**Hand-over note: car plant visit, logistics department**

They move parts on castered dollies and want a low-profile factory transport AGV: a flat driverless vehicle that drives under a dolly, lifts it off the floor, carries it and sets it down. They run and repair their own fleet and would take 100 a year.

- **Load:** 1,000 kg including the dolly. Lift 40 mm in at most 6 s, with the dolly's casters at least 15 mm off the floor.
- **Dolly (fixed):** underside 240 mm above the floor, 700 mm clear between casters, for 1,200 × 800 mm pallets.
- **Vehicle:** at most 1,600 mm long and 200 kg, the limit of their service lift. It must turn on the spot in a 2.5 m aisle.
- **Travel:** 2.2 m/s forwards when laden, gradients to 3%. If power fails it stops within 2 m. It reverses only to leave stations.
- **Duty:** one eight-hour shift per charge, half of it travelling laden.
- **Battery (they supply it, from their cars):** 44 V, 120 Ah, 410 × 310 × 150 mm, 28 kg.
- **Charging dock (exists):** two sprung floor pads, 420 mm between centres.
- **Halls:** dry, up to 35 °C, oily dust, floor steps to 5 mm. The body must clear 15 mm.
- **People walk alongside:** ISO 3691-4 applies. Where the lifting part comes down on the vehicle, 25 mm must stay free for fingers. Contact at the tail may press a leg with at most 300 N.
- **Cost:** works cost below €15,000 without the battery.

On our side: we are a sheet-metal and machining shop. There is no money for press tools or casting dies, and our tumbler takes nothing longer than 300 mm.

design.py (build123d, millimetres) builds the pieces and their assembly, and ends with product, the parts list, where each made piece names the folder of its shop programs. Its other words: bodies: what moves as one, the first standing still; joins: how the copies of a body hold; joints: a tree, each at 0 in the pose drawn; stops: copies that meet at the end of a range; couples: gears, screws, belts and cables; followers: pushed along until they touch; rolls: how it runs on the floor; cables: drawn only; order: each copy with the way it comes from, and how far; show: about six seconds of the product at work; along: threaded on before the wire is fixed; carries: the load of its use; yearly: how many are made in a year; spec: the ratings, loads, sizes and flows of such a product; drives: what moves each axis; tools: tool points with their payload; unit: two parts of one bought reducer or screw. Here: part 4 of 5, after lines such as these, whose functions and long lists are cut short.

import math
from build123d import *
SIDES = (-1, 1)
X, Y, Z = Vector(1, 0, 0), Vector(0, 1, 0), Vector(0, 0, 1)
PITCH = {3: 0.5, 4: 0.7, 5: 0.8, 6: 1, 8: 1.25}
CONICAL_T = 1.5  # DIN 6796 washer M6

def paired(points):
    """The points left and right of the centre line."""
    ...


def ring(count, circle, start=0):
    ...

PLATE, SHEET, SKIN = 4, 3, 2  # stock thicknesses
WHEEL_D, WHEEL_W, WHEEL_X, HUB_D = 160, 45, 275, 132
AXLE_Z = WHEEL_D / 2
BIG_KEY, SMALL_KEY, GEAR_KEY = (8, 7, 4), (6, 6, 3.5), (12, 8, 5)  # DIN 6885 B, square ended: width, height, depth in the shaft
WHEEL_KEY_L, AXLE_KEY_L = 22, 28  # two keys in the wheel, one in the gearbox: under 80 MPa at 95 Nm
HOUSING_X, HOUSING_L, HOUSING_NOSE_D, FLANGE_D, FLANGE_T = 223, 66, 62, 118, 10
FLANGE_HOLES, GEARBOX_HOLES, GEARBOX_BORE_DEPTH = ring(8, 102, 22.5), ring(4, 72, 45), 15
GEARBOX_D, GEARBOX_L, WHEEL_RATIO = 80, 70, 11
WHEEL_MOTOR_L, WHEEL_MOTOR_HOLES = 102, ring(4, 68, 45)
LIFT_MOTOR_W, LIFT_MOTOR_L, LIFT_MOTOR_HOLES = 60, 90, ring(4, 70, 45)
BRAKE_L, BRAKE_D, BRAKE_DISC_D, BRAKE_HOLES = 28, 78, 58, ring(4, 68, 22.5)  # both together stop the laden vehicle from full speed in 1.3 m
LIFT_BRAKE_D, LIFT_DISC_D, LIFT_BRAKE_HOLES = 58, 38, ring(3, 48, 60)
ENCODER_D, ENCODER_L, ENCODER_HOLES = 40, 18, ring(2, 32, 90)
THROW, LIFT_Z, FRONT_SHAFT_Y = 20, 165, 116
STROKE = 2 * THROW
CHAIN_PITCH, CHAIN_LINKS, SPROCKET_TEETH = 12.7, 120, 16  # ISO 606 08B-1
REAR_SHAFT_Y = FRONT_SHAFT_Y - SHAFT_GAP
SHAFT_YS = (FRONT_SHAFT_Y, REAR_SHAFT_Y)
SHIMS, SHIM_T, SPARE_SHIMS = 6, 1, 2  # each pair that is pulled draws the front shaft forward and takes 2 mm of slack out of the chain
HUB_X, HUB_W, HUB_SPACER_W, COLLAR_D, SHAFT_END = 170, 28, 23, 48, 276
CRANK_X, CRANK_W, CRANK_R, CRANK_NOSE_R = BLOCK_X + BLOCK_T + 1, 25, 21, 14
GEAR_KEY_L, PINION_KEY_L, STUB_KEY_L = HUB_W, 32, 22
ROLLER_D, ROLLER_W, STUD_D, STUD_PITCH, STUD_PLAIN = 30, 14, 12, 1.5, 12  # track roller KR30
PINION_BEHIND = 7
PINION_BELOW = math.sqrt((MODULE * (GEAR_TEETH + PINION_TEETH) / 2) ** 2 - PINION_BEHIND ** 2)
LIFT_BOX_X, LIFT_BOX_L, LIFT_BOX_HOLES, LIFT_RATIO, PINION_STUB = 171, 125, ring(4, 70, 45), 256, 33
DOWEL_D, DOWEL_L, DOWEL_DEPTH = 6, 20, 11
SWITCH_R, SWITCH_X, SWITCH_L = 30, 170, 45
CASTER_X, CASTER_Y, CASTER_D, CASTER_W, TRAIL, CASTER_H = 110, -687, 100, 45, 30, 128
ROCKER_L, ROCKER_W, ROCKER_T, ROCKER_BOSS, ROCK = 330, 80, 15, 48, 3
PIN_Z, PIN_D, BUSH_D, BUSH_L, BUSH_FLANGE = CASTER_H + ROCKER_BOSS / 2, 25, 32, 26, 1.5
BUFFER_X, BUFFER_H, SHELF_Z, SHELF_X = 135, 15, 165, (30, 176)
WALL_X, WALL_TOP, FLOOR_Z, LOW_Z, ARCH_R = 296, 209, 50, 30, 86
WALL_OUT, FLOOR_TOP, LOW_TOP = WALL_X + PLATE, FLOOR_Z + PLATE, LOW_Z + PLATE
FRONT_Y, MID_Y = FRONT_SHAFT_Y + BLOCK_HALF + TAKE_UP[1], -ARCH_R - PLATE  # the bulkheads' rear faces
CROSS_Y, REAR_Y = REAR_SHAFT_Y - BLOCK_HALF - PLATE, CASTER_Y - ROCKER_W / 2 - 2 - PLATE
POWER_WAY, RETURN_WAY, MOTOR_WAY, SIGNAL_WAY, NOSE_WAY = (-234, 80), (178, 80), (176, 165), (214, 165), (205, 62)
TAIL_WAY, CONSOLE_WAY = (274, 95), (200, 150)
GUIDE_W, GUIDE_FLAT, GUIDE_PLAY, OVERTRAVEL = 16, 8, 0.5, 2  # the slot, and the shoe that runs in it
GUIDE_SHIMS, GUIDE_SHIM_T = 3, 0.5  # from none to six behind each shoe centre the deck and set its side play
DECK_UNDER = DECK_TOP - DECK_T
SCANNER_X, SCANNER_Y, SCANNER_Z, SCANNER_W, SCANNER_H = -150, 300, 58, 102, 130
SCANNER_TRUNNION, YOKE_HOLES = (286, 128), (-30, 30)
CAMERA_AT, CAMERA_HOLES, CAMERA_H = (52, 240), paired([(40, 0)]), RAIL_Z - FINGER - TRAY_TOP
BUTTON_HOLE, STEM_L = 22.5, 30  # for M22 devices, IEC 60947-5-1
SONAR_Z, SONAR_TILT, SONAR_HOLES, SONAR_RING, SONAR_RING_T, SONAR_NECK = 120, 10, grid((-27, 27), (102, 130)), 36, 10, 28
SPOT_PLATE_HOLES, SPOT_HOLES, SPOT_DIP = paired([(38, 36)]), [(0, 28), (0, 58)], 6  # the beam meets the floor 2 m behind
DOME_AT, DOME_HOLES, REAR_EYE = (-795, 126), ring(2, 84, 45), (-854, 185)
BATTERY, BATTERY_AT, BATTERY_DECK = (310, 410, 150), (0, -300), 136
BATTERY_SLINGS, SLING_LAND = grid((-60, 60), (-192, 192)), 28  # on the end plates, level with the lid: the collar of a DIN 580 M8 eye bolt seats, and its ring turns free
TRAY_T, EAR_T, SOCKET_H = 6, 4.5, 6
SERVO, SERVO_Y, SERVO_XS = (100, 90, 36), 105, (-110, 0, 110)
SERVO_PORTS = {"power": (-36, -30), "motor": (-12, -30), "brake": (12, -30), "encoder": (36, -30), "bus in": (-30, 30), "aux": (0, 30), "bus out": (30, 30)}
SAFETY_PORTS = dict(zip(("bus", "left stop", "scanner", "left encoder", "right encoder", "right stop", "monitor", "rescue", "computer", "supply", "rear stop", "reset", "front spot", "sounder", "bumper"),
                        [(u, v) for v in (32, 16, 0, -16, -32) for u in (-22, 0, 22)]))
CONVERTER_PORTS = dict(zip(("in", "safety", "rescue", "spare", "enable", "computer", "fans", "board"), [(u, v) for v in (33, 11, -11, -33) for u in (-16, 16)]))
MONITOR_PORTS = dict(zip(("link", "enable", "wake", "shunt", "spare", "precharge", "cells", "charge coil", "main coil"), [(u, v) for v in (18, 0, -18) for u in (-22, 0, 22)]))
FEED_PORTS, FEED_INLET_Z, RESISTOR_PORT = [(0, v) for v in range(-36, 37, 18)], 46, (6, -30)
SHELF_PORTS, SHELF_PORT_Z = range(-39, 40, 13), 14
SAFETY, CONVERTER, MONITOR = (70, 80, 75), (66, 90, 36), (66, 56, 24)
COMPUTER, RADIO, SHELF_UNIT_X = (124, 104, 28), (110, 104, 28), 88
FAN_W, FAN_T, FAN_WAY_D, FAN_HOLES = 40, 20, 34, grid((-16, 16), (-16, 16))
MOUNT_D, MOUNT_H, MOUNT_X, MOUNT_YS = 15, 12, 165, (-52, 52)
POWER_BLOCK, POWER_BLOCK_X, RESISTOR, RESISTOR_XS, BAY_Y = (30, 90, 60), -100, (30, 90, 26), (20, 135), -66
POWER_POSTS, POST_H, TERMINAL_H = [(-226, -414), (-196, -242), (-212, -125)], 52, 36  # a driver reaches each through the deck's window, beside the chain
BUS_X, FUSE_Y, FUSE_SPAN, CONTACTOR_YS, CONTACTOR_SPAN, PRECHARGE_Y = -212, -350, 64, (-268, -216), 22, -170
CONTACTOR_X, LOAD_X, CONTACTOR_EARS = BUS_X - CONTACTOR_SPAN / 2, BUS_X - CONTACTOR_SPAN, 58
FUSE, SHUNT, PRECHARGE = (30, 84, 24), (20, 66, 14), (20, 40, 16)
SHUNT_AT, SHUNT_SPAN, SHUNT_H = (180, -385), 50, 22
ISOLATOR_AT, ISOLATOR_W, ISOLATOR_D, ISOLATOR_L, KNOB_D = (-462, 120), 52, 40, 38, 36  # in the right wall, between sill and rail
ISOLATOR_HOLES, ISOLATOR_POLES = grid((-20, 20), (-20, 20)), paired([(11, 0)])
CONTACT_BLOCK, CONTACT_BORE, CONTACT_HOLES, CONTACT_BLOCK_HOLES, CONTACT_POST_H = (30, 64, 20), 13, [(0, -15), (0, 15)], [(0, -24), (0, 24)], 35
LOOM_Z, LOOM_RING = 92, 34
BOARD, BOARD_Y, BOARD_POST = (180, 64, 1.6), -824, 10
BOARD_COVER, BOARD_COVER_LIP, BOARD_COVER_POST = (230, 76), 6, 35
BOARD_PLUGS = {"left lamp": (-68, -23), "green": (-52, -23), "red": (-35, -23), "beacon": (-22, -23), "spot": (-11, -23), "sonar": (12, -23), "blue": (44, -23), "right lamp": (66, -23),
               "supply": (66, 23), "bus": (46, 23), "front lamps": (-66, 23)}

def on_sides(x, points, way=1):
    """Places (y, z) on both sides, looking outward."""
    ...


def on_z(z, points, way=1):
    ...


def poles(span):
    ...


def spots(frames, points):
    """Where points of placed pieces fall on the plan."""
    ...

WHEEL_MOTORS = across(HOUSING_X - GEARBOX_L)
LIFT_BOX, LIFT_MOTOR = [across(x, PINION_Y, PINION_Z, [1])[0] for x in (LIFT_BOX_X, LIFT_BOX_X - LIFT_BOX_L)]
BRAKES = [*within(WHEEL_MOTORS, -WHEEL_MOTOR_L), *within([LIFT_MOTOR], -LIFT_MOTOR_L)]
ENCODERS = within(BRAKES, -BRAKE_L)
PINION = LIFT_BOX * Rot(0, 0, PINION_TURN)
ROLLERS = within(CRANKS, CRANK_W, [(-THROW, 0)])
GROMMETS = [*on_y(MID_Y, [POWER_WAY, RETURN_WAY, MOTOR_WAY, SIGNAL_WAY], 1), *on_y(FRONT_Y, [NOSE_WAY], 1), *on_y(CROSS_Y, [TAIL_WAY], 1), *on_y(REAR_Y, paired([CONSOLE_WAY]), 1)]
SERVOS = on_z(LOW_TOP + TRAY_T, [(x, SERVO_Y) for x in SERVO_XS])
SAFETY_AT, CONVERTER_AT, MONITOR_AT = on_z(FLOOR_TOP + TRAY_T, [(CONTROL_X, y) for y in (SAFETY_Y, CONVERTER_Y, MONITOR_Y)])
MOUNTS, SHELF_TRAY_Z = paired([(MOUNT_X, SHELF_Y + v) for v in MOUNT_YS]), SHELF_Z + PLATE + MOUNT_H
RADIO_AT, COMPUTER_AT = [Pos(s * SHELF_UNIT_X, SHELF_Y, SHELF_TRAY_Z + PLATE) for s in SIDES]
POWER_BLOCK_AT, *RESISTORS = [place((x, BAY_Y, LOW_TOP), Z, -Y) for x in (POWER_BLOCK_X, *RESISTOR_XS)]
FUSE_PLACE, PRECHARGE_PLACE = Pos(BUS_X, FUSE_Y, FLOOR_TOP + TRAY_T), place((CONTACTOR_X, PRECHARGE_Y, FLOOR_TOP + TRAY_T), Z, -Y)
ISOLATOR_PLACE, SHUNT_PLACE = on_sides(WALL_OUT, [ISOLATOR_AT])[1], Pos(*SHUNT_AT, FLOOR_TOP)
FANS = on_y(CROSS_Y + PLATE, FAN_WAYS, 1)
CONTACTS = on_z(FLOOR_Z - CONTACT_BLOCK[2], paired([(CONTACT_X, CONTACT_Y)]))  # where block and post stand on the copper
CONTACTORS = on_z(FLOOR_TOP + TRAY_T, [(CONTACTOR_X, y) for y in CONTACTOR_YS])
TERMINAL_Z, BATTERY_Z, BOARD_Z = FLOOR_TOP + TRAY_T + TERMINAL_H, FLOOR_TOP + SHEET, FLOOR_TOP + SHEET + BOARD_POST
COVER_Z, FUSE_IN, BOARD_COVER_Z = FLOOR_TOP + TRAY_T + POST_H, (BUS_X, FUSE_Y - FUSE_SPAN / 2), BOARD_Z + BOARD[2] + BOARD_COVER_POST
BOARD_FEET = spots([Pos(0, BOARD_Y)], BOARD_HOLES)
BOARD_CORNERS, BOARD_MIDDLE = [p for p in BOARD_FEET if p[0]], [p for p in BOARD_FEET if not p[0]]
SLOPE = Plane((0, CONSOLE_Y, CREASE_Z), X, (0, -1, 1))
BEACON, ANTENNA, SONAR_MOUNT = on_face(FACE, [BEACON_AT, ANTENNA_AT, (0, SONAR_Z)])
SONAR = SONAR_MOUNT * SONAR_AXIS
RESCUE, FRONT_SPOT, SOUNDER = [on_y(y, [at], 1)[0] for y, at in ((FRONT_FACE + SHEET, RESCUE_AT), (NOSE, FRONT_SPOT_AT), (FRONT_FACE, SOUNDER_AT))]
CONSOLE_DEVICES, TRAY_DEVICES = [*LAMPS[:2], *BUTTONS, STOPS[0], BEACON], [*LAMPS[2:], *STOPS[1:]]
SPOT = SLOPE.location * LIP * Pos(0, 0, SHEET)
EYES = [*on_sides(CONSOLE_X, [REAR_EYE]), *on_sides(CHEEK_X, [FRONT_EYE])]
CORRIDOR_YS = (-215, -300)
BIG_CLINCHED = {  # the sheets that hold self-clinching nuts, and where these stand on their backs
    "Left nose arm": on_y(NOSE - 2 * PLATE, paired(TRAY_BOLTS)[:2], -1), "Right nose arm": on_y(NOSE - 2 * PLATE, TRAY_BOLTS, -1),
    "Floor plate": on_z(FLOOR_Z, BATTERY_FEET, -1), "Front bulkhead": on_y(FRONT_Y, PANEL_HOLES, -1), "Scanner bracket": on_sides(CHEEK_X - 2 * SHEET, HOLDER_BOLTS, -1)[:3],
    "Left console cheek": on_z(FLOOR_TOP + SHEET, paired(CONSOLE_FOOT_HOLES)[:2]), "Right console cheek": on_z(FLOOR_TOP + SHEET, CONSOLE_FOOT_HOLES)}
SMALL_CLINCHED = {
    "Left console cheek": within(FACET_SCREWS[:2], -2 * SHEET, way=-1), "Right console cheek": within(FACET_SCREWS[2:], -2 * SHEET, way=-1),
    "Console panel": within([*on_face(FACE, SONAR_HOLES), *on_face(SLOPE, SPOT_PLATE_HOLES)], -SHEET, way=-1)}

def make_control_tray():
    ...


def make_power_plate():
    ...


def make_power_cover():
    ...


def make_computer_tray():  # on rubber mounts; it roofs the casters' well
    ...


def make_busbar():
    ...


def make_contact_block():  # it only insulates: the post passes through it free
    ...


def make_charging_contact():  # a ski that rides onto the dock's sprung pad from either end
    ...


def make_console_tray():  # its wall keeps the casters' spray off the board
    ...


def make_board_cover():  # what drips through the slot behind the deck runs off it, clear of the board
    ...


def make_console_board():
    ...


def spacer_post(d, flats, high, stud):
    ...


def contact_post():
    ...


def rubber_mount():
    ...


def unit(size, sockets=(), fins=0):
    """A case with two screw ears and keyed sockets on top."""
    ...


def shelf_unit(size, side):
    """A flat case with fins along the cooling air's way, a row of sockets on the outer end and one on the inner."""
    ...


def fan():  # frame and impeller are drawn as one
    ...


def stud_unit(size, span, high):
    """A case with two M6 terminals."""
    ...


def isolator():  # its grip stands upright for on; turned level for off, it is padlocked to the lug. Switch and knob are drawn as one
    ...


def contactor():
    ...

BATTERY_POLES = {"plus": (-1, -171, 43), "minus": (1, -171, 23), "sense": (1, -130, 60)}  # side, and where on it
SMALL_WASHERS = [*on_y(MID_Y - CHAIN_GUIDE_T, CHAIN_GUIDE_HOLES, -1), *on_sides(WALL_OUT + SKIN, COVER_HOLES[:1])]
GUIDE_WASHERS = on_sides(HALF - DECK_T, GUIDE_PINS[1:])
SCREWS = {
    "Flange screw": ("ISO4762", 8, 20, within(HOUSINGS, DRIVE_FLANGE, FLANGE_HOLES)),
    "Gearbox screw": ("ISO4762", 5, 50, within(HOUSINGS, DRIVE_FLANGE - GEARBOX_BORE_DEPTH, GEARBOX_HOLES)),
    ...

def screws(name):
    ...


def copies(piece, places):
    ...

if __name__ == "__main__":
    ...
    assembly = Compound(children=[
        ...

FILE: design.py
        *copies(unit(RESISTOR, [RESISTOR_PORT], 4), RESISTORS),  # Brake resistor
        Pos(0, 0, FLOOR_TOP) * make_control_tray(),  # Control tray-1
        SAFETY_AT * unit(SAFETY, SAFETY_PORTS.values()),  # Safety controller-1
        CONVERTER_AT * unit(CONVERTER, CONVERTER_PORTS.values(), 5),  # Converter-1
        MONITOR_AT * unit(MONITOR, MONITOR_PORTS.values()),  # Battery monitor-1
        Pos(0, 0, FLOOR_TOP) * make_power_plate(),  # Power plate-1
        FUSE_PLACE * stud_unit(FUSE, FUSE_SPAN, TERMINAL_H),  # Main fuse-1
        ISOLATOR_PLACE * isolator(),  # Isolator-1
        SHUNT_PLACE * stud_unit(SHUNT, SHUNT_SPAN, SHUNT_H),  # Shunt-1
        PRECHARGE_PLACE * stud_unit(PRECHARGE, CONTACTOR_SPAN, TERMINAL_H),  # Precharge unit-1
        *copies(contactor(), CONTACTORS),  # Contactor
        Pos(BUS_X, 0, TERMINAL_Z) * make_busbar(),  # Busbar-1
        *copies(spacer_post(4, 8, POST_H, 10), on_z(FLOOR_TOP + TRAY_T, POWER_POSTS)),  # Cover post
        Pos(0, 0, COVER_Z) * make_power_cover(),  # Power cover-1
        *copies(make_contact_block(), CONTACTS),  # Contact block
        *copies(make_charging_contact(), CONTACTS),  # Charging contact
        *copies(contact_post(), CONTACTS),  # Contact post
        *copies(rubber_mount(), on_z(SHELF_Z + PLATE, MOUNTS)),  # Rubber mount
        Pos(0, 0, SHELF_TRAY_Z) * make_computer_tray(),  # Computer tray-1
        COMPUTER_AT * shelf_unit(COMPUTER, 1),  # Computer-1
        RADIO_AT * shelf_unit(RADIO, -1),  # Radio-1
        *copies(fan(), FANS),  # Fan
        make_console_tray(),  # Console tray-1
        *copies(spacer_post(3, 5.5, BOARD_POST, 8), on_z(FLOOR_TOP + SHEET, BOARD_FEET)),  # Board post
        Pos(0, BOARD_Y, BOARD_Z) * make_console_board(),  # Console board-1
        *copies(spacer_post(3, 5.5, BOARD_COVER_POST, 6), on_z(BOARD_Z + BOARD[2], BOARD_CORNERS)),  # Board cover post
        Pos(0, BOARD_Y, BOARD_COVER_Z) * make_board_cover(),  # Board cover-1

        *screws("Flange screw"),  # Flange screw
        *screws("Gearbox screw"),  # Gearbox screw
        *screws("Wheel motor screw"),  # Wheel motor screw
        *screws("Lift motor screw"),  # Lift motor screw
        *screws("Lift gearbox screw"),  # Lift gearbox screw
        *screws("Bracket screw"),  # Bracket screw
        *screws("Brake screw"),  # Brake screw
        *screws("Encoder screw"),  # Encoder screw
        *screws("End screw"),  # End screw
        *screws("Crank screw"),  # Crank screw
        *screws("Block screw"),  # Block screw
        *screws("Shim screw"),  # Shim screw
        *screws("Chain guide screw"),  # Chain guide screw
        *screws("Caster screw"),  # Caster screw
        *screws("Keeper screw"),  # Keeper screw
        *screws("Battery screw"),  # Battery screw
        *screws("Bumper screw"),  # Bumper screw
        *screws("Sill screw"),  # Sill screw
        *screws("Side cover screw"),  # Side cover screw
        *screws("Cover corner screw"),  # Cover corner screw
        *screws("Guide plate screw"),  # Guide plate screw
        *screws("Front rail screw"),  # Front rail screw
        *screws("Rear rail screw"),  # Rear rail screw
        *screws("Front guide screw"),  # Front guide screw
        *screws("Guide screw"),  # Guide screw
        *screws("Lift block screw"),  # Lift block screw
        *screws("Pad screw"),  # Pad screw
        *screws("Cover screw"),  # Cover screw
        *screws("Tray screw"),  # Tray screw
        *screws("Panel screw"),  # Panel screw
        *screws("Yoke screw"),  # Yoke screw
        *screws("Sensor screw"),  # Sensor screw
        *screws("Hood screw"),  # Hood screw
        *screws("Sonar screw"),  # Sonar screw
        *screws("Foot screw"),  # Foot screw
        *screws("Facet screw"),  # Facet screw
        *screws("Console screw"),  # Console screw
        *screws("Unit screw"),  # Unit screw
        *screws("Carrier screw"),  # Carrier screw
        *screws("Mount screw"),  # Mount screw
        *screws("Terminal screw"),  # Terminal screw
        *screws("Contact screw"),  # Contact screw
        *screws("Contact block screw"),  # Contact block screw
        *screws("Insulator screw"),  # Insulator screw
        *screws("Board screw"),  # Board screw
        *screws("Isolator screw"),  # Isolator screw
        *screws("Fan screw"),  # Fan screw
    ])


# ======== The product

YELLOW, GREY, BLACK, ALU, ZINC = "#f0a818 paint", "#3c4658 paint", "#16181e plastic", "aluminium", "zinc steel"
S235, S355, C45, CRMO, AL_SHEET, AL_BAR = "mild steel S235", "structural steel S355", "steel C45", "alloy steel 42CrMo4", "aluminium 5052-H32", "aluminium 6061-T6"
MADE = [
    (S355, GREY, ["Drive floor", "Floor plate", "Front bulkhead", "Middle bulkhead", "Caster bulkhead", "Rear bulkhead", "Side wall", "Drive plate", "Stop shelf", "Bay brace", "Tail rib"]),
    (S355, YELLOW, ["Deck frame"]),
    (S235, GREY, ["Left nose arm", "Right nose arm", "Front guide plate"]),
    (S235, YELLOW, ["Rail strip", "Front skirt", "Rear skirt", "Side skirt", "Pad ledge", "Left sill", "Right sill", "Nose tray", "Front panel", "Console panel", "Left console cheek", "Right console cheek"]),
    (S235, ZINC, ["Rear guide plate", "Front guide bracket", "Rear guide bracket", "Bolt plate", "Keeper plate", "Switch bracket", "Switch cam", "End washer", "Rocker sleeve", "Spot bracket"]),
    (S235, "black paint", ["Scanner bracket", "Scanner yoke"]),
    (S355, ZINC, ["Rocker"]),
    (C45, "blackened steel", ["Crank", "Lift block", "Spacer ring", "Bearing spacer", "Hub spacer", "Gear collar"]),
    ("stainless steel 304", "steel", ["Chain shim", "Guide shim"]),
    (CRMO, "blackened steel", ["Axle", "Lift shaft", "Front lift shaft", "Lift gear", "Lift pinion", "Rocker pin"]),
    (AL_SHEET, GREY, ["Side cover", "Right side cover"]),
    (AL_SHEET, "#7288b0 paint", ["Deck cover"]),
    (AL_SHEET, ALU, ["Middle strip", "Rear strip", "Cooling plate", "Control tray", "Power plate", "Console tray", "Computer tray", "Bumper plate", "Board cover", "Cover stiffener"]),
    ("aluminium 7075-T6", "#707888 paint", ["Wheel hub"]),
    (AL_BAR, ALU, ["Axle housing", "Front bearing block", "Rear bearing block", "Gear block", "Gearbox bracket"]),
    ("phosphor bronze", "bronze", ["Guide shoe", "Rocker bush"]),
    ("copper", "tin", ["Busbar"]),
    ("copper", "nickel", ["Charging contact"]),
    (AL_BAR, "#262c3c paint", ["Front pad", "Rear pad"]),
    ("rubber NBR", "#262c3c rubber", ["Front facing", "Rear facing"]),
    ("acetal (POM)", BLACK, ["Chain guide", "Contact block"]),
    ("PC", "clear", ["Power cover"]),
    ("PP", BLACK, ["Battery mat"]),
    ("PA12", BLACK, ["Scanner hood", "Sonar holder", "Sonar ring"]),
    ("foam", "#161a26 plastic", ["Bumper"]),
    ("TPU", "#5c3a38 rubber", ["Tyre"]),
    ("FR4", "green", ["Console board"]),
]


def thread(d, start, end, points=((0, 0),), male=False, pitch=None):
    return [{"male": male, "d": d, "pitch": pitch or PITCH[d], "from": [x, y, start], "to": [x, y, end]} for x, y in points]


def tapped(d, places, depth):
    return [{"male": False, "d": d, "pitch": PITCH[d], "from": list(at.position), "to": list((at * Pos(0, 0, -depth)).position)} for at in places]


STEM = thread(22, 0, -16, male=True, pitch=1.5)
WHEEL_GEARBOX, WHEEL_MOTOR = "planetary gearbox 80 mm, 11:1, 100 Nm, keyed hollow output, IP65", "brushless servo motor 48 V 1 kW, 3.2 Nm, wound for 3000 rpm at 36 V, round frame 80 mm"
LIFT_GEARBOX, LIFT_SERVO = "planetary gearbox 80 mm, three stages, 256:1, 160 Nm, 250 Nm peak, keyed hollow output", "brushless servo motor 48 V 400 W, 1.27 Nm at 3000 rpm, 60 mm"
BRAKE, LIFT_BRAKE = "spring-applied brake 24 V 16 W, 8 Nm", "spring-applied brake 24 V 10 W, 3 Nm"
ENCODER, ROLLER_BEARING = "safety encoder SIL 2, 5 V, with a 14 bit absolute and a sine-cosine output", "cylindrical roller bearing NU 2205, 25 x 52 x 18, 34 kN, greased"
RESET, KEY = "lit push button 24 V, M22, square bezel", "parallel key DIN 6885 B {}x{}x{}, 42CrMo4 quenched and tempered"
FOLLOWER, CASTER = "stud-type needle roller KR30, M12x1.5", "swivel caster 100 x 45, crowned polyurethane tread, 400 kg, ball races"
LASER, ULTRASONIC, DOME = "safety laser scanner 24 V 6 W, 270 degrees", "ultrasonic sensor M30, 24 V 2 W, NPN output", "dome sensor, Ethernet powered, 4 W"
LAMP, PUSH, STOP, FLASH = "LED signal lamp 24 V 1 W, amber, M22", "lit push button 24 V, M22", "emergency stop button, two channels, M22", "LED beacon 24 V 2 W, clear, M22"
SPHERICAL, FRONT_BEAM = "sealed spherical roller bearing BS2-2205-2RS, 25 x 52 x 23, 50 kN", "LED floor spot 24 V 3 W, blue, M22, its lens dipped by 2 degrees"
MODULE_PACK = "lithium-ion battery module, 12 cells, 44 V 120 Ah, with cell protection and thermistors"
BOUGHT = {  # name: what is ordered, finish, material, grams, threads
    "Grommet": ("cable grommet 32 / 26 for 4 mm plate", "black rubber", "rubber", 4),
    "Lead grommet": ("cable grommet 10 / 6 for 3 mm sheet", "black rubber", "rubber", 1),
    "Loom holder": ("cable holder, ring 34, self-adhesive foot", BLACK, "PA6", 5),
    "Eye washer": ("large washer ISO 7093 M8", ZINC, "steel", 6),
    "Shaft seal": ("radial shaft seal 32 x 52 x 5", "black rubber", "rubber NBR", 10),
    "Roller bearing inner ring": (ROLLER_BEARING, "steel", "steel", 40),
    "Roller bearing outer ring": (ROLLER_BEARING, "steel", "steel", 125),
    "Spherical bearing inner ring": (SPHERICAL, "steel", "steel", 70),
    "Spherical bearing outer ring": (SPHERICAL, "steel", "steel", 170),
    **{name: (KEY.format(*key[:2], length), "steel", "steel", round(key[0] * key[1] * length * 7.85e-3)) for name, key, length in (
        ("Wheel key", BIG_KEY, WHEEL_KEY_L), ("Axle key", BIG_KEY, AXLE_KEY_L), ("Lift key", BIG_KEY, HUB_W), ("Gear key", GEAR_KEY, GEAR_KEY_L),
        ("Pinion key", BIG_KEY, PINION_KEY_L), ("Stub key", SMALL_KEY, STUB_KEY_L))},
    "Wheel gearbox": (WHEEL_GEARBOX, "steel", "steel", 1530, thread(5, 0, -13, GEARBOX_HOLES) + thread(5, -GEARBOX_L, 11 - GEARBOX_L, WHEEL_MOTOR_HOLES)),
    "Planet carrier": (WHEEL_GEARBOX, "steel", "steel", 280),
    "Sun shaft": (WHEEL_GEARBOX, "steel", "steel", 80),
    "Wheel motor stator": (WHEEL_MOTOR, "black paint", "steel", 1900, thread(4, -WHEEL_MOTOR_L, 9 - WHEEL_MOTOR_L, BRAKE_HOLES)),
    "Wheel motor rotor": (WHEEL_MOTOR, "steel", "steel", 900),
    "Lift motor stator": (LIFT_SERVO, "black paint", "steel", 900, thread(4, -LIFT_MOTOR_L, 9 - LIFT_MOTOR_L, LIFT_BRAKE_HOLES)),
    "Lift motor rotor": (LIFT_SERVO, "steel", "steel", 450),
    "Brake": (BRAKE, ZINC, "steel", 750, thread(3, -BRAKE_L, 9 - BRAKE_L, ENCODER_HOLES)),
    "Brake disc": (BRAKE, "steel", "steel", 110),
    "Lift brake": (LIFT_BRAKE, ZINC, "steel", 380, thread(3, -BRAKE_L, 9 - BRAKE_L, ENCODER_HOLES)),
    "Lift brake disc": (LIFT_BRAKE, "steel", "steel", 40),
    "Encoder": (ENCODER, BLACK, ALU, 45),
    "Encoder disc": (ENCODER, ALU, ALU, 8),
    "Lift gearbox": (LIFT_GEARBOX, "steel", "steel", 2800, thread(6, 0, -13, LIFT_BOX_HOLES) + thread(4, -LIFT_BOX_L, 11 - LIFT_BOX_L, LIFT_MOTOR_HOLES)),
    "Lift carrier": (LIFT_GEARBOX, "steel", "steel", 550),
    "Lift sun shaft": (LIFT_GEARBOX, "steel", "steel", 80),
    "Roller stud": (FOLLOWER, "steel", "steel", 45, thread(STUD_D, -STUD_PLAIN, -CRANK_W, male=True, pitch=STUD_PITCH)),
    "Roller": (FOLLOWER, "steel", "steel", 50),
    "Sprocket": (f"sprocket 08B-1, {SPROCKET_TEETH} teeth, bore 25, keyway in line with a roller seat", "blackened steel", "steel", 400),
    "Chain": (f"roller chain 08B-1, {CHAIN_LINKS} links", "blackened steel", "steel", 1050),
    "End switch": ("inductive switch M12x1, 24 V", "chrome", "brass", 25, thread(12, 0, 5 - SWITCH_L, male=True, pitch=1)),
    "Buffer": ("rubber buffer 20 x 15 with M6 stud", "black rubber", "rubber", 11, thread(6, 0, -10, male=True)),
    "Rubber mount": ("rubber mount 15 x 12, M4 stud and M4 thread", "black rubber", "rubber", 6, thread(4, 0, -6, male=True) + thread(4, MOUNT_H, MOUNT_H - 6)),
    "Caster plate": (CASTER, ZINC, "steel", 380),
    "Caster fork": (CASTER, ZINC, "steel", 560),
    "Caster wheel": (CASTER, "#202226 plastic", "PA6", 620),
    "Scanner": (LASER, "#f0d010 paint", ALU, 950, tapped(5, on_sides(SCANNER_W / 2, [(SCANNER_TRUNNION[0] - SCANNER_Y, SCANNER_TRUNNION[1] - SCANNER_Z)]), 10)),

    "Scanner head": (LASER, BLACK, "PC", 250),
    "Camera": ("3D camera, Ethernet powered, 5 W", "black paint", ALU, 420, thread(5, 0, 9, CAMERA_HOLES)),
    "Spot lamp": ("LED floor spot 24 V 3 W, blue, with angled lens", "black paint", ALU, 160, thread(4, 0, 9, SPOT_HOLES)),
    "Contact strip": ("pressure-sensitive contact strip 5 x 28, closing at 10 N, with 8.2 kohm end resistor, ISO 13856-3", "black rubber", "rubber EPDM", 130),
    "Front spot": (FRONT_BEAM, BLACK, "PC", 30, STEM),
    "Front spot lens": (FRONT_BEAM, "#a0d0ff plastic", "PC", 2),
    "Sounder": ("warning sounder 24 V 1 W, 90 dB, M22", BLACK, "PA6", 20, STEM),
    "Rescue socket": ("panel socket M22, 8 poles, 16 A, for the rescue pendant", BLACK, "PA6", 25, STEM),
    "Sonar": (ULTRASONIC, "chrome", "brass", 130, thread(30, SONAR_NECK, -17, male=True, pitch=1.5)),
    "Sonar head": (ULTRASONIC, "#1c64c8 plastic", "PBT-GF30", 60),
    "Sonar face": (ULTRASONIC, "white plastic", "PBT-GF30", 4),
    "Sonar nut": ("sensor lock nut M30x1.5", "chrome", "brass", 16, thread(30, 0, 5, pitch=1.5)),
    "Lamp base": (LAMP, "#2c2c34 plastic", "PC", 35, STEM),
    "Lamp lens": (LAMP, "#f06414 plastic", "PC", 10),
    "Button": (PUSH, BLACK, "PA6", 22, STEM),
    "Green cap": (PUSH, "#3cdc9c plastic", "PC", 2),
    "Red cap": (PUSH, "#803c48 plastic", "PC", 2),
    "Blue cap": (PUSH, "#30a0f0 plastic", "PC", 2),
    "Reset button": (RESET, BLACK, "PA6", 24, STEM),
    "Yellow cap": (RESET, "#d8c83c plastic", "PC", 2),
    "Stop button": (STOP, "#e0b018 plastic", "PA6", 35, STEM),
    "Rear stop knob": (STOP, "#c8303c plastic", "PA6", 14),
    "Front stop knob": (STOP, "#d8302c plastic", "PA6", 8),
    "Beacon base": (FLASH, BLACK, "PC", 55, STEM),
    "Beacon lens": (FLASH, "#c4d0e8 plastic", "PC", 25),
    "Panel nut": ("panel nut M22x1.5", BLACK, "PA6-GF30", 2, thread(22, 0, 5, pitch=1.5)),
    "Antenna": ("whip antenna 5 GHz, swivel, with bulkhead stud", BLACK, "PC", 22, thread(6, 0, -12, male=True)),
    "Dome base": (DOME, "#c8cce0 paint", ALU, 220, thread(4, 0, 9, DOME_HOLES)),
    "Dome": (DOME, "#0c1018 plastic", "PC", 50),
    "Eye bolt": ("eye bolt DIN 580 M8", ZINC, "steel", 55, thread(8, 0, -13, male=True)),
    "Battery": (MODULE_PACK, ALU, ALU, 27400, thread(8, BATTERY[2], BATTERY[2] - 16, BATTERY_SLINGS)),
    "Battery lid": (MODULE_PACK, BLACK, "PP", 600),
    "Servo drive": ("servo drive 48 V, 30 A, 80 A peak, with CAN, brake output and safe torque off", "#30343c paint", ALU, 450),
    "Power block": ("fused distribution block, two poles, 125 A", "#9098a0 plastic", "PA6", 240),
    "Brake resistor": ("brake resistor 1 ohm 100 W, 3 kJ pulse, with thermal cut-out", "#d08820 paint", ALU, 170),
    "Safety controller": ("two-channel safety controller 24 V 4 W with speed monitor for two encoders and two signal outputs", "#f0d010 plastic", "PC", 380),
    "Converter": ("DC/DC converter 48 V to 24 V 240 W, two enable inputs of which either starts it, fused outputs", ALU, ALU, 420),
    "Battery monitor": ("battery management unit, 12 cells, fed by the cells, with isolated CAN, enable and shunt, wake input and fused 24 V outputs for contactors", BLACK, "ABS", 110),
    "Main fuse": ("fuse holder with 100 A 70 V fuse", BLACK, "PA6", 110, thread(6, TERMINAL_H, TERMINAL_H - 12, poles(FUSE_SPAN))),
    "Isolator": ("battery isolator switch 150 A 60 V, panel mounting, with padlockable knob", "#c8303c plastic", "PA6", 130, thread(6, -ISOLATOR_L, 12 - ISOLATOR_L, ISOLATOR_POLES)),
    "Shunt": ("current shunt 150 A 50 mV on an insulating base", "brass", "brass", 90, thread(6, SHUNT_H, SHUNT_H - 12, poles(SHUNT_SPAN))),
    "Precharge unit": ("precharge module, resistor 47 ohm 25 W with relay and 3 A fuse", "#d08820 paint", ALU, 70, thread(6, TERMINAL_H, TERMINAL_H - 12, poles(CONTACTOR_SPAN))),
    "Contactor": ("DC contactor 150 A, coil 24 V 3 W", BLACK, "PA6", 190, thread(6, TERMINAL_H, TERMINAL_H - 12, paired([(CONTACTOR_SPAN / 2, 0)]))),
    "Terminal screw": ("button head screw M6x12 with captive conical washer DIN 6796", ZINC, "steel", 5, thread(6, 0, CONICAL_T - 12, male=True)),
    "Contact post": ("hexagon spacer M6 x 35, threaded through, nickel-plated brass", "nickel", "brass", 18, thread(6, 0, CONTACT_POST_H)),
    "Cover post": ("insulating spacer M4 x 52, male and female, steel stud", "white plastic", "PA6-GF30", 5, thread(4, 0, -10, male=True) + thread(4, POST_H, POST_H - 10)),
    "Board post": ("spacer M3 x 10, male and female", "brass", "brass", 2, thread(3, 0, -8, male=True) + thread(3, BOARD_POST, BOARD_POST - 7.5)),
    "Board cover post": ("spacer M3 x 35, male and female", "brass", "brass", 7, thread(3, 0, -6, male=True) + thread(3, BOARD_COVER_POST, BOARD_COVER_POST - 7.5)),
    "Fan": ("axial fan 40 x 40 x 20, 24 V 2 W, 18 m3/h, ball bearings", BLACK, "PBT-GF30", 30),
    "Filter mat": ("filter mat 150 x 70 x 4, open-cell foam 30 ppi, with a peelable self-adhesive rim", "black rubber", "foam", 2),
    "Computer": ("embedded navigation computer with GPU, inertial sensor and powered Ethernet ports, 24 V 45 W", "#30343c paint", ALU, 700),
    "Radio": ("5 GHz radio with Ethernet switch, Ethernet powered, 12 W", "#9098a0 paint", ALU, 380),
}
PIECES = {
    **{name: {"folder": name.lower().replace(" ", "_"), "material": material, "finish": finish} for material, finish, names in MADE for name in names},
    **{name: dict(zip(("bought", "finish", "material", "grams", "threads"), row)) for name, row in BOUGHT.items()},
    **{name: {"bought": f"{standard} {'M' * (standard != 'TAPPING')}{d}x{length}", "finish": YELLOW if name == "Facet screw" else ZINC} for name, (standard, d, length, _) in SCREWS.items() if name not in BOUGHT},
    "Bearing inner ring": {"bought": "BEARING 6205"}, "Bearing outer ring": {"bought": "BEARING 6205"},
    "Eye nut": {"bought": "ISO4032 M8"}, "Small nut": {"bought": "ISO4032 M6"}, "Switch nut": {"bought": "ISO4035 M12x1"},
    "Small washer": {"bought": "ISO7089 M4"}, "Guide washer": {"bought": "ISO7089 M6"}, "Dowel": {"bought": f"ISO2338 {DOWEL_D}x{DOWEL_L}"},
    "Yoke nut": {"bought": "ISO7040 M5"}, "Big clinch nut": {"bought": "CLINCH M6"}, "Small clinch nut": {"bought": "CLINCH M4"},
}


def n(name, *numbers):
    """Copies by their numbers; with none, the first."""
    return [f"{name}-{k}" for k in numbers or (1,)]


def each(number, *names):
    return [f"{name}-{number}" for name in names]


def run(name, first, count):
    return n(name, *range(first, first + count))


def all_of(name):
    return run(name, 1, len(SCREWS[name][3]))


def put(names, way, travel=60, **more):
    return [{"put": names, "from": list(way), "travel": travel, **more}]


def way_of(at):
    return tuple(round(v, 4) + 0.0 for v in at.z_axis.direction)


def one_by_one(name, places, first=1, travel=40, count=None):
    """Steps that bring copies in along their own axes, those of one direction together."""
    ways = {}
    for k, at in list(enumerate(places, 1))[first - 1:][:count]:
        ways.setdefault(way_of(at), []).append(f"{name}-{k}")
    return [step for way, names in ways.items() for step in put(names, way, travel)]


def screw_in(name, first=1, count=None):
    return one_by_one(name, SCREWS[name][3], first, SCREWS[name][2] + 2, count)


def group(name, steps, way, travel, **more):
    return [{"group": name, "steps": steps}, *put([f"@{name}"], way, travel, **more)]


CLINCHED = [(f"{name}-{k}", sheet, at) for name, table in (("Big clinch nut", BIG_CLINCHED), ("Small clinch nut", SMALL_CLINCHED))
            for k, (sheet, at) in enumerate([(sheet, at) for sheet, places in table.items() for at in places], 1)]


def clinched(name):
    """The sheet, and the nuts that are pressed into it."""
    return [{"put": n(name)}, *[step for nut_name, sheet, at in CLINCHED if sheet == name for step in put([nut_name], way_of(at), 8)]]


def bearing(k):
    return each(k, "Bearing inner ring", "Bearing outer ring")


def spherical_bearing(k):
    return each(k, "Spherical bearing inner ring", "Spherical bearing outer ring")


def roller_bearing(k):
    return each(k, "Roller bearing inner ring", "Roller bearing outer ring")


BRAKE_PARTS = [each(1, "Brake", "Brake disc"), each(2, "Brake", "Brake disc"), each(1, "Lift brake", "Lift brake disc")]
SHAFT_RINGS = [*n("Spacer ring", 3, 4, 5), "Gear collar-1"]
BLOCK_NAMES = [*n("Front bearing block", 1, 2), "Rear bearing block-1", "Gear block-1"]


def motor_tail(k, back):
    """Brake and encoder on the rear of motor k."""
    return [*put(BRAKE_PARTS[k - 1], back), *screw_in("Brake screw", 4 * k - 3, 4), *put(each(k, "Encoder", "Encoder disc"), back), *screw_in("Encoder screw", 2 * k - 1, 2)]


def wheel_drive(k, s):
    out, back = X * s, X * -s
    axle = [{"put": n("Axle", k)}, *put(bearing(k), out, 100), *put(n("Bearing spacer", k), out, 100), *put(n("Axle key", k), Z, 10)]  # a sleeve over its head then presses on the outer ring
    drive = [{"put": n("Axle housing", k)}, *group(f"axle {k}", axle, back, 120), *put(roller_bearing(k), out), *put(n("Spacer ring", k), out), *put(n("Shaft seal", k), out),
             *put(n("Wheel key", 2 * k - 1), Z, 10), *put(n("Wheel key", 2 * k), -Z, 10),
             *put(each(k, "Wheel gearbox", "Planet carrier", "Sun shaft"), back), *screw_in("Gearbox screw", 4 * k - 3, 4),
             *put(each(k, "Wheel motor stator", "Wheel motor rotor"), back), *screw_in("Wheel motor screw", 4 * k - 3, 4), *motor_tail(k, back)]
    wheel = [{"put": n("Wheel hub", k)}, {"put": n("Tyre", k), "in_place": "poured"}]
    return [*group(f"drive {k}", drive, out, 320), *screw_in("Flange screw", 8 * k - 7, 8), *group(f"wheel {k}", wheel, out, 80), *put(n("End washer", k), out), *screw_in("End screw", k, 1)]


def shaft_end(j, out, hubs, after=()):
    """Each bearing is first pressed into its block by its outer ring, and then goes onto the shaft by its inner one."""
    pillow = [{"put": [BLOCK_NAMES[j - 1]]}, *put(spherical_bearing(j), -out, 30)]
    return [*hubs, *put([SHAFT_RINGS[j - 1]], out), *group(f"block {j}", pillow, out, 60), *after, *put(n("Stub key", j), Z, 10),
            *put(n("Crank", j), out), *screw_in("Crank screw", j, 1), *put(each(j, "Roller stud", "Roller"), out)]


def keyed(key, hub, out):
    return [*put([key], Z, 10), *put([hub], out, 110)]


def panel_fitting(parts, at, nut_name):
    return [*put(parts, way_of(at)), *put([nut_name], -Vector(way_of(at)), 30)]


def eye(k):
    inward = -Vector(way_of(EYES[k - 1]))
    return [*put(n("Eye bolt", k), -inward), *put(n("Eye washer", k), inward, 15), *put(n("Eye nut", k), inward, 15)]


def cheek(k, s, name):
    steps = [*clinched(name), *put(each(k, "Dome base", "Dome"), X * s), *screw_in("Console screw", 7 + 2 * k, 2), *eye(k)]
    return [*group(f"cheek {k}", steps, Z, 180), *screw_in("Panel screw", 6 + 2 * k, 2)]


CONSOLE_PARTS = [each(1, "Lamp base", "Lamp lens"), each(2, "Lamp base", "Lamp lens"), *[[f"Button-{k}", f"{colour} cap-1"] for k, colour in enumerate(("Green", "Red", "Blue"), 1)],
                 each(1, "Reset button", "Yellow cap"), each(1, "Stop button", "Rear stop knob"), each(1, "Beacon base", "Beacon lens")]
TRAY_PARTS = [each(3, "Lamp base", "Lamp lens"), each(4, "Lamp base", "Lamp lens"), ["Stop button-2", "Front stop knob-1"], ["Stop button-3", "Front stop knob-2"]]
DECK_GUARDS = [*n("Rail strip", 1, 2), "Front skirt-1", "Rear skirt-1"]
DECK_WELDED = [*DECK_GUARDS, *n("Side skirt", 1, 2), *n("Pad ledge", 1, 2)]
SONAR_WAY = Vector(way_of(SONAR))
MESH_WAY = Vector(0, -PINION_BEHIND, -PINION_BELOW).normalized()  # the pinion comes into mesh along the line of centres, since its bearing can't pass the gear
LIFT_DRIVE = [{"put": n("Gearbox bracket")}, *put(n("Dowel", 1, 2), X, 20), *put(bearing(3), -X, 25), *put(n("Lift pinion"), X, 100),
              *put(bearing(4), X, 25),  # pressed on while the pinion's stub is bare and stands on the anvil
              *put(n("Pinion key"), PINION.x_axis.direction, 10), *put(each(1, "Lift gearbox", "Lift carrier", "Lift sun shaft"), -X), *screw_in("Lift gearbox screw"),
              *put(each(1, "Lift motor stator", "Lift motor rotor"), -X), *screw_in("Lift motor screw"), *motor_tail(3, -X)]
FRONT_SHAFT = [{"put": n("Front lift shaft")}, *shaft_end(1, -X, [*keyed("Lift key-1", "Sprocket-1", -X), *put(n("Hub spacer", 1), -X, 110)]),
               *shaft_end(2, X, [*put(n("Hub spacer", 2), X, 110), *keyed("Lift key-2", "Switch cam-1", X)])]
REAR_SHAFT = [{"put": n("Lift shaft")}, *shaft_end(3, -X, [*keyed("Lift key-3", "Sprocket-2", -X), *put(n("Hub spacer", 3), -X, 110)]),
              *shaft_end(4, X, [*keyed("Gear key-1", "Lift gear-1", X), *group("lift drive", LIFT_DRIVE, MESH_WAY, 80)], screw_in("Bracket screw"))]
ORDER = [
    {"put": n("Drive floor")}, *put(n("Drive plate", 1), -X), *put(n("Drive plate", 2), X), *put(n("Middle bulkhead"), -Y), *group("front bulkhead", clinched("Front bulkhead"), Y, 60),
    *group("floor", clinched("Floor plate"), -Y, 60), *put(n("Caster bulkhead"), Z), *put(n("Tail rib", 1, 2), Z), *put(n("Rear bulkhead"), Z), *put([*n("Stop shelf", 1, 2), *n("Bay brace", 1, 2)], Z),
    *put(n("Side wall", 1), -X), *put(n("Side wall", 2), X), *[step for arm in ("Left nose arm", "Right nose arm") for step in group(arm.lower(), clinched(arm), Y, 60)],
    *one_by_one("Grommet", GROMMETS, travel=12), *put(run("Loom holder", 1, 3), Z), *panel_fitting(n("Sounder"), SOUNDER, "Panel nut-15"),

    *group("rocker", [{"put": n("Rocker")}, *put(n("Rocker bush", 1), -Y), *put(n("Rocker bush", 2), Y), *put(n("Buffer", 1, 2), Z),
                      *[step for k in (1, 2) for step in put(each(k, "Caster plate", "Caster fork", "Caster wheel"), -Z)], *screw_in("Caster screw")], -Z, 200),
    *put(n("Rocker sleeve"), Z, 80), *put(n("Rocker pin"), -Y, 170), *put(n("Keeper plate"), Z), *screw_in("Keeper screw"),
    *[step for k in (1, 2) for step in group(f"contact {k}", [{"put": n("Charging contact", k)}, *put(n("Contact post", k), Z), *screw_in("Contact screw", k, 1),
                                                              *put(n("Contact block", k), Z), *screw_in("Contact block screw", 2 * k - 1, 2)], -Z, 45)], *screw_in("Insulator screw"),

    *put(n("Chain guide"), -Y, 30), *put(n("Small washer", 1, 2), -Y, 10), *screw_in("Chain guide screw"),
    *group("servo drives", [{"put": n("Cooling plate")}, *put(run("Servo drive", 1, 3), Z), *screw_in("Unit screw", 1, 6)], Z, 200), *screw_in("Carrier screw", 1, 4),
    *group("controls", [{"put": n("Control tray")}, *put(each(1, "Safety controller", "Converter", "Battery monitor"), Z), *screw_in("Unit screw", 7, 6)], Z, 200), *screw_in("Carrier screw", 5, 4),
    *group("power", [{"put": n("Power plate")}, *put([*each(1, "Main fuse", "Precharge unit"), *n("Contactor", 1, 2)], Z), *screw_in("Unit screw", 13, 8), *put(n("Busbar"), Z), *screw_in("Terminal screw", 1, 8)], Z, 200),
    *put(n("Isolator"), X), *screw_in("Isolator screw"), *put(n("Shunt"), Z, 200), *put(["Power block-1", *n("Brake resistor", 1, 2)], Z, 200), *screw_in("Unit screw", 21, 8), *screw_in("Terminal screw", 9),
    *put(run("Cover post", 1, 3), Z, 20), *put(n("Power cover"), Z, 120), *screw_in("Carrier screw", 9, 3),
    *put(n("Console tray"), Z), *put(run("Board post", 1, 6), Z), *put(n("Console board"), Z), *screw_in("Board screw", 1, 2),
    *put(run("Board cover post", 1, 4), Z), *put(n("Board cover"), Z), *screw_in("Board screw", 3),
    *group("switches", [{"put": n("Switch bracket")}, *put(n("End switch", 1, 2), X), *put(n("Switch nut", 1, 2), X), *put(n("Switch nut", 3, 4), -X)], Z, 200), *screw_in("Foot screw"),

    *wheel_drive(1, -1), *wheel_drive(2, 1),
    *group("rear shaft", REAR_SHAFT, Z, 200), *[{"put": run("Block screw", first, 2), "path": [[0, -20, 0], [-42 * s, 0, 0], [0, 0, 100]]} for first, s in zip((9, 11), SIDES)],
    *group("front shaft", FRONT_SHAFT, Z, 200), {"put": n("Chain"), "in_place": "threaded"},  # closed by its connecting link, with all cranks down
    *[step for k in range(SHIMS) for step in put(run("Chain shim", 2 * k + 1, 2), Z, 110)], *screw_in("Shim screw"), *screw_in("Block screw", 1, 8),
    *put(run("Fan", 1, 3), Z), *screw_in("Fan screw"),
    *put(run("Rubber mount", 1, 4), Z), *group("computers", [{"put": n("Computer tray")}, *put(each(1, "Radio", "Computer"), Z), *screw_in("Unit screw", 29)], Z, 60), *screw_in("Mount screw"),
    *put(n("Battery mat"), Z, 200), *screw_in("Carrier screw", 12), *put(each(1, "Battery", "Battery lid"), Z, 200), *screw_in("Battery screw"),

    *put(each(1, "Side cover", "Front guide plate", "Rear guide plate"), -X), *put(each(2, "Front guide plate", "Rear guide plate"), X),
    *group("right cover", [{"put": n("Right side cover")}, *put(n("Filter mat"), -X, 10)], X, 60), *screw_in("Side cover screw"), *screw_in("Guide plate screw"),
    *one_by_one("Small washer", SMALL_WASHERS, 3, 10), *screw_in("Cover corner screw"),
    *put(each(1, "Left sill", "Right sill"), -Z), *screw_in("Sill screw"), *cheek(1, -1, "Left console cheek"), *cheek(2, 1, "Right console cheek"),
    *group("console", [
        *clinched("Console panel"), *[step for k, parts in enumerate(CONSOLE_PARTS) for step in panel_fitting(parts, CONSOLE_DEVICES[k], f"Panel nut-{k + 1}")],
        *panel_fitting(n("Antenna"), ANTENNA, "Small nut-1"), *put(run("Lead grommet", 1, 3), -Y, 12), *put(n("Sonar holder"), -Y), *screw_in("Console screw", 1, 4),
        *group("sonar", [{"put": each(1, "Sonar", "Sonar head", "Sonar face")}, *[step for name in ("Sonar nut-1", "Sonar ring-1", "Sonar nut-2") for step in put([name], -SONAR_WAY)]], SONAR_WAY, 60),
        *screw_in("Sonar screw"),
        *group("spot", [{"put": n("Spot bracket")}, *put(n("Spot lamp"), way_of(SPOT)), *screw_in("Console screw", 7, 2)], SLOPE.z_dir, 60), *screw_in("Console screw", 5, 2)], -Y, 150),
    *screw_in("Facet screw"), *group("bumper", [{"put": n("Bumper")}, *put(each(1, "Bumper plate", "Contact strip"), -Z, 40)], -Y, 220), *screw_in("Bumper screw"),

    {"group": "tray", "steps": [{"put": n("Nose tray")}, *[step for k, parts in enumerate(TRAY_PARTS) for step in panel_fitting(parts, TRAY_DEVICES[k], f"Panel nut-{k + 9}")],
                    *panel_fitting(each(1, "Front spot", "Front spot lens"), FRONT_SPOT, "Panel nut-14"), *put(n("Camera"), Z), *screw_in("Sensor screw", 3, 2)]},
    {"put": ["@tray"], "path": [[0, 10, 0], [0, 0, 70], [0, 300, 0]]}, *screw_in("Tray screw"),
    *group("front panel", [{"put": n("Front panel")}, *eye(3), *eye(4)], Z, 150), *screw_in("Panel screw", 1, 4), *put(n("Rescue socket"), Y),
    {"put": n("Panel nut", 13), "path": [[0, -30, 0], [-40, 0, 0], [0, 0, 150]]},
    *group("scanner", [*clinched("Scanner bracket"), *put(n("Scanner yoke"), Y), *screw_in("Yoke screw"), *put(n("Yoke nut", 1, 2), -Y, 10),
                       *put(each(1, "Scanner", "Scanner head"), Y, 120), *screw_in("Sensor screw", 1, 2),
                       *put(n("Scanner hood"), Z), *screw_in("Hood screw")], Z, 180), *screw_in("Panel screw", 5, 3),

    *put(n("Guide shoe", 1, 2), -X), *put(n("Guide shoe", 3, 4), X),
    *group("deck", [{"put": n("Deck frame")}, *put(DECK_GUARDS, -Z), *put(n("Side skirt", 1, 2), -Z), *put(n("Pad ledge", 1, 2), Y), *put(run("Lift block", 1, 4), -Z), *screw_in("Lift block screw"),
                    *[step for k, s in enumerate(SIDES, 1) for step in (*put(each(k, "Front guide bracket", "Rear guide bracket"), -Z, 100), *put(n("Bolt plate", k), X * s))],
                    *screw_in("Front rail screw"), *screw_in("Rear rail screw")], Z, 150),
    *[{"put": run("Guide shim", 2 * k + 1, 2), "path": [[0, 0, -32], [40 * s, 0, 0]]} for k, s in enumerate(SIDES * GUIDE_SHIMS)],
    *one_by_one("Guide washer", GUIDE_WASHERS, travel=10), *screw_in("Front guide screw"), *screw_in("Guide screw"),
    *put([c for k in (1, 2) for c in each(k, "Front pad", "Middle strip", "Rear pad", "Rear strip")], Z), *put([*n("Front facing", 1, 2), *n("Rear facing", 1, 2)], Z),
    *group("cover", [{"put": n("Deck cover")}, *put(n("Cover stiffener"), -Z, 10)], Z, 60), *screw_in("Pad screw"), *screw_in("Cover screw"),
]

NAMES = ("left", "right")
ROLLER_NAMES = [f"{end} {side} roller" for end in ("front", "rear") for side in NAMES]


def shaft_body(k, *pieces):
    ends = (2 * k - 1, 2 * k)
    return [*pieces, *[c for j in ends for c in (*each(j, "Stub key", "Crank", "Crank screw", "Roller stud", "Spherical bearing inner ring"), SHAFT_RINGS[j - 1])]]


BODIES = {
    "chassis": ["Floor plate-1"],
    **{f"{side} wheel": [*each(k, "Wheel hub", "Tyre", "End washer", "End screw", "Axle", "Bearing inner ring", "Bearing spacer", "Roller bearing inner ring", "Spacer ring", "Axle key", "Planet carrier"),
                         *run("Wheel key", 2 * k - 1, 2)] for k, side in enumerate(NAMES, 1)},
    **{f"{side} rotor": each(k, "Sun shaft", "Wheel motor rotor", "Brake disc", "Encoder disc") for k, side in enumerate(NAMES, 1)},
    "rocker": ["Rocker-1", *[c for k in (1, 2) for c in each(k, "Rocker bush", "Buffer", "Caster plate")], *all_of("Caster screw")],
    **{f"{side} fork": n("Caster fork", k) for k, side in enumerate(NAMES, 1)},
    **{f"{side} caster": n("Caster wheel", k) for k, side in enumerate(NAMES, 1)},
    "front shaft": shaft_body(1, "Front lift shaft-1", "Sprocket-1", "Switch cam-1", *n("Lift key", 1, 2), *n("Hub spacer", 1, 2)),
    "rear shaft": shaft_body(2, "Lift shaft-1", "Sprocket-2", "Lift gear-1", "Lift key-3", "Gear key-1", "Hub spacer-3"),
    **{name: n("Roller", k) for k, name in enumerate(ROLLER_NAMES, 1)},
    "pinion": [*each(1, "Lift pinion", "Pinion key", "Lift carrier"), *n("Bearing inner ring", 3, 4)],
    "lift rotor": [*each(1, "Lift sun shaft", "Lift motor rotor", "Lift brake disc"), "Encoder disc-3"],
    "deck": ["Deck frame-1", *DECK_WELDED, "Deck cover-1", "Cover stiffener-1",
             *[c for k in (1, 2) for c in each(k, "Front pad", "Middle strip", "Rear pad", "Rear strip", "Front facing", "Rear facing", "Front guide bracket", "Rear guide bracket", "Bolt plate", "Guide washer")],
             *run("Guide shoe", 1, 4), *run("Guide shim", 1, 4 * GUIDE_SHIMS), *run("Lift block", 1, 4),
             *[c for name in ("Front rail", "Rear rail", "Front guide", "Guide", "Lift block", "Pad", "Cover") for c in all_of(f"{name} screw")]],
}
SEAMS = [  # MAG fillet welds, stitched
    ("Drive floor-1", "Middle bulkhead-1"), ("Drive floor-1", "Front bulkhead-1"), ("Floor plate-1", "Middle bulkhead-1"), ("Floor plate-1", "Caster bulkhead-1"), ("Floor plate-1", "Rear bulkhead-1"),
    ("Left nose arm-1", "Front bulkhead-1"), ("Right nose arm-1", "Front bulkhead-1"),
    *[(f"{name}-{k}", f"{other}-1") for k in (1, 2) for name, others in (
        ("Drive plate", ("Drive floor", "Middle bulkhead", "Front bulkhead")), ("Stop shelf", ("Caster bulkhead", "Rear bulkhead")),
        ("Bay brace", ("Caster bulkhead", "Rear bulkhead")), ("Tail rib", ("Floor plate", "Caster bulkhead", "Rear bulkhead")),
        ("Side wall", ("Floor plate", "Front bulkhead", "Middle bulkhead", "Caster bulkhead", "Rear bulkhead"))) for other in others],
    *zip(n("Bay brace", 1, 2), n("Side wall", 1, 2)), *[(piece, "Deck frame-1") for piece in DECK_WELDED], *zip(n("Side skirt", 1, 2), n("Rear skirt", 1, 1)),
]
ROTORS = ["Wheel motor rotor-1", "Wheel motor rotor-2", "Lift motor rotor-1"]
PRESSED = [
    *zip(run("Bearing inner ring", 1, 4), [*n("Axle", 1, 2), *n("Lift pinion", 1, 1)]),
    *zip(run("Bearing outer ring", 1, 3), [*n("Axle housing", 1, 2), "Gearbox bracket-1"]),
    *zip(run("Spherical bearing inner ring", 1, 4), [*n("Front lift shaft", 1, 1), *n("Lift shaft", 1, 1)]), *zip(run("Spherical bearing outer ring", 1, 4), BLOCK_NAMES),
    *[pair for k in (1, 2) for pair in zip(roller_bearing(k), each(k, "Axle", "Axle housing"))], *zip(n("Dowel", 1, 2), n("Gearbox bracket", 1, 1)),
    *[(nut_name, f"{sheet}-1") for nut_name, sheet, _ in CLINCHED],
    *[(part, rotor) for rotor, *parts in zip(ROTORS, [*n("Sun shaft", 1, 2), "Lift sun shaft-1"], [disc for _, disc in BRAKE_PARTS], run("Encoder disc", 1, 3)) for part in parts],
    *zip(n("Shaft seal", 1, 2), n("Axle housing", 1, 2)), *zip(n("Rocker bush", 1, 2), n("Rocker", 1, 1)),
]
BONDED = [*[(holder, "Floor plate-1") for holder in run("Loom holder", 1, 3)], ("Bumper plate-1", "Bumper-1"), ("Contact strip-1", "Bumper-1"),
          ("Cover stiffener-1", "Deck cover-1"), ("Filter mat-1", "Right side cover-1"),
          *[each(k, f"{end} facing", f"{end} pad") for k in (1, 2) for end in ("Front", "Rear")]]


def hinge(name, on, moves, at, axis, **more):
    return {"name": name, "type": "hinge", "on": on, "moves": moves, "at": list(at), "axis": list(axis), **more}


JOINTS = [
    *[hinge(f"{side} {part}", "chassis", f"{side} {part}", (s * x, 0, AXLE_Z), X) for side, s in zip(NAMES, SIDES) for part, x in (("wheel", WHEEL_X + WHEEL_W / 2), ("rotor", HOUSING_X - GEARBOX_L))],
    hinge("rocker", "chassis", "rocker", (0, CASTER_Y, PIN_Z), Y, range=[-ROCK, ROCK], holds_by="load"),  # it follows an uneven floor
    *[hinge(f"{side} swivel", "rocker", f"{side} fork", (s * CASTER_X, CASTER_Y, CASTER_H - 13), Z) for side, s in zip(NAMES, SIDES)],
    *[hinge(f"{side} caster", f"{side} fork", f"{side} caster", (s * CASTER_X, CASTER_Y - TRAIL, CASTER_D / 2), X) for side, s in zip(NAMES, SIDES)],
    hinge("lift crank", "chassis", "rear shaft", (0, REAR_SHAFT_Y, LIFT_Z), X, range=[0, 180]),
    hinge("front crank", "chassis", "front shaft", (0, FRONT_SHAFT_Y, LIFT_Z), X),
    hinge("pinion", "chassis", "pinion", PINION.position, X),
    hinge("lift rotor", "chassis", "lift rotor", LIFT_MOTOR.position, X),
    *[hinge(name, f"{name.split()[0]} shaft", name, (at * Pos(0, 0, 1 + ROLLER_W / 2)).position, X) for name, at in zip(ROLLER_NAMES, ROLLERS)],
    {"name": "deck lift", "type": "slide", "on": "chassis", "moves": "deck", "at": [0, sum(SHAFT_YS) / 2, DECK_UNDER], "axis": [0, 0, 1], "range": [0, STROKE + OVERTRAVEL]},  # the cranks raise it by STROKE
]


# ======== Harness

def cable(d, finish, start, *way):
    """Straight runs from the start through the way's corners; start and end are lists that begin at their terminals."""
    points = [Vector(p) for p in (*start, *way[:-1], *reversed(way[-1]))]
    runs = [(b - a).normalized() for a, b in zip(points, points[1:])]
    through = [(points[0], runs[0])]
    for corner, before, after in zip(points[1:], runs, runs[1:]):
        if (turn := before.get_angle(after)) > 0.5:
            reach = d * max(BEND * math.tan(math.radians(turn) / 2), 0.6)
            through += [(corner - before * reach, before), (corner + after * reach, after)]
    return {"d": d, "finish": finish, "through": [["chassis", [round(v, 1) for v in p], [round(v, 3) for v in run]] for p, run in (*through, (points[-1], runs[-1]))]}


def up(frame, point, z):
    """From a socket straight up to the height z."""
    p = (frame * Pos(*point)).position
    return [p, (p.X, p.Y, z)]


def port(frame, size, at, z):
    return up(frame, (*at, size[2] + SOCKET_H), z)


def servo(k, name, z):
    return port(SERVOS[k], SERVO, SERVO_PORTS[name], z)


def safety(name, z=170):
    return port(SAFETY_AT, SAFETY, SAFETY_PORTS[name], z)


def converter(name, z=160):
    return port(CONVERTER_AT, CONVERTER, CONVERTER_PORTS[name], z)


def monitor(name, z=115):
    return port(MONITOR_AT, MONITOR, MONITOR_PORTS[name], z)


def out_of(frame, point, way, length):
    p = (frame * Pos(*point)).position
    return [p, p + Vector(way) * length]


def computer(k, length=52):
    return out_of(COMPUTER_AT, (COMPUTER[0] / 2 + SOCKET_H, SHELF_PORTS[k], SHELF_PORT_Z), X, length)


def radio(k, length):
    return out_of(RADIO_AT, (-RADIO[0] / 2 - SOCKET_H, SHELF_PORTS[k], SHELF_PORT_Z), -X, length)


def board(name, side_y=None):
    """Up from a plug, and out under the cover's rear or right edge to a low bend from which water drips."""
    u, v = BOARD_PLUGS[name]
    low = (BOARD_COVER[0] / 2 + 25, side_y) if side_y else (u, BOARD_Y - BOARD_COVER[1] / 2 - 24)
    return [*up(Pos(0, BOARD_Y, BOARD_Z), (u, v, BOARD[2] + 7), BOARD_COVER_Z - 8), (*low, BOARD_COVER_Z - 21)]


def isolator_lug(k, z):
    """From a terminal of the isolator down to the height z."""
    p = (ISOLATOR_PLACE * Pos(*ISOLATOR_POLES[k], -ISOLATOR_L - 4)).position
    return [p - Z * 5, (p.X, p.Y, z)]


def fan_side(k, s):
    return (FANS[k] * Pos(s * FAN_W / 2, -8, FAN_T / 2)).position


def stem(at, length=17):
    return out_of(at, (0, 0, -STEM_L), -at.z_axis.direction, length)


def pole(name, out=0):
    side, y, z = BATTERY_POLES[name]
    return (Pos(*BATTERY_AT, BATTERY_Z) * Pos(side * (BATTERY[0] / 2 + SOCKET_H + out), y, z)).position


def lug(at, way, z):
    """Where a cable leaves the head of a terminal's screw."""
    return Vector(*at, z + 4) + Vector(way) * 5


def lane(trunk, k):
    """The k-th of ten places in a loom that runs along the trunk."""
    u, v = [*ring(9, 17), (0, 0)][k]
    return [Vector(p) + Vector(u, 0, v) for p in trunk]


def through(way, y, before, after):
    return [(way[0], y + before, way[1]), (way[0], y - after, way[1])]


def encoder_socket(k, v):
    """One of the two outputs, v ahead of the middle."""
    p = (ENCODERS[k] * Pos(ENCODER_D / 2 + 6, 0, -9)).position
    return p + Y * v


def wheel_cables(k):
    """Motor, brake and encoder to the drive, and the encoder's second output to the safety controller."""
    rise = lambda p, z: [p, (p.X, p.Y, z)]
    return [cable(9, ORANGE, servo(2 * k, "motor", 158), up(WHEEL_MOTORS[k], (39, 0, -77), 158)),
            cable(3.5, BLUE, servo(2 * k, "brake", 137), up(BRAKES[k], (BRAKE_D / 2 + 2, 0, -17), 137)),
            cable(4, GREEN, servo(2 * k, "encoder", 129), rise(encoder_socket(k, 5), 129)),
            cable(4, GREEN, rise(encoder_socket(k, -5), 146), (120, -45, 150), *lane(MOTOR_LOOM, 7 + k), safety(f"{NAMES[k]} encoder", 172))]


def lift_cable(d, finish, name, z, k, end):
    """Down the right of the battery, and along its back into the socket's side."""
    y, low = BATTERY_AT[1] - BATTERY[1] / 2 - 10, end.Z
    return cable(d, finish, servo(1, name, z), *lane([*MOTOR_LOOM, *CORRIDOR], k), (LIFT_BOX_X - 5, -390, low + 8), (LIFT_BOX_X - 5, y, low), [end, (end.X, y, low)])


BEND = 3.5  # radius, in diameters
RED, ORANGE, BLUE, GREEN, DARK, PALE = "#c8281e rubber", "#e87818 rubber", "#2850a0 rubber", "#288048 rubber", "black rubber", "#8c9096 rubber"
NOSE_LOOM = [(NOSE_WAY[0], 110, NOSE_WAY[1]), *through(SIGNAL_WAY, MID_Y, 120, 14)]
MOTOR_LOOM = through(MOTOR_WAY, MID_Y, 30, 30)
TAIL_LOOM = [*[(WALL_X - 13, y, z) for y, z in ((-335, 160), (-425, 84), (-490, 84))], *through(TAIL_WAY, CROSS_Y, 78, 22)]  # it dips under the isolator
CONSOLE_LOOM = through(CONSOLE_WAY, REAR_Y, 20, 20)
CORRIDOR = [(RETURN_WAY[0], y + v, LOOM_Z) for y, v in zip(CORRIDOR_YS, (15, -15))]
CROSS_LOOM = [(-177, -440, 58), (-177, -512, 58), (167, -512, 58), (167, -488, 58), (192, -486, 76), (194, -480, 122)]
BAY_LANE, SHUNT_POLES, CONTACT_POSTS = BAY_Y + 5, spots([SHUNT_PLACE], poles(SHUNT_SPAN)), spots(CONTACTS, [(0, 0)])
SHUNT_Z, POST_Z, FAN_LEAD = FLOOR_TOP + SHUNT_H, CONTACTS[0].position.Z + CONTACT_POST_H, fan_side(2, 1)

INLETS = [(POWER_BLOCK_X + s * (POWER_BLOCK[1] / 2 + 2), BAY_LANE, LOW_TOP + FEED_INLET_Z) for s in SIDES]


def from_nose(d, finish, k, start, y, *rest):
    x, _, z = lane(NOSE_LOOM, k)[0]
    return cable(d, finish, start, (x, y, z), *lane(NOSE_LOOM, k), *rest)


def from_left(d, k, start, end):
    return cable(d, PALE, start, *[Vector(p) + Z * 3 * k for p in CROSS_LOOM], end)


CABLES = [
    # 48 V
    cable(8, RED, [pole("plus")], (BUS_X, pole("plus").Y, TERMINAL_Z + 4), [lug(FUSE_IN, -Y, TERMINAL_Z)]),
    cable(8, RED, [lug((LOAD_X, CONTACTOR_YS[1]), Y, TERMINAL_Z)], [lug((LOAD_X, PRECHARGE_Y), -Y, TERMINAL_Z)]),
    cable(8, RED, [lug((LOAD_X, PRECHARGE_Y), Y, TERMINAL_Z)], (LOAD_X, -150, TERMINAL_Z + 4), (LOAD_X, -105, POWER_WAY[1]), (LOAD_X, BAY_LANE, POWER_WAY[1]), INLETS[:1]),
    cable(8, DARK, [pole("minus")], isolator_lug(0, pole("minus").Z)),
    cable(8, DARK, isolator_lug(1, SHUNT_Z + 8), (SHUNT_AT[0], ISOLATOR_AT[0] + ISOLATOR_POLES[1][0], SHUNT_Z + 8), [lug(SHUNT_POLES[0], -Y, SHUNT_Z)]),
    cable(8, DARK, [lug(SHUNT_POLES[1], Y, SHUNT_Z)], (RETURN_WAY[0], -320, RETURN_WAY[1]), (RETURN_WAY[0], BAY_LANE, RETURN_WAY[1]), INLETS[1:]),
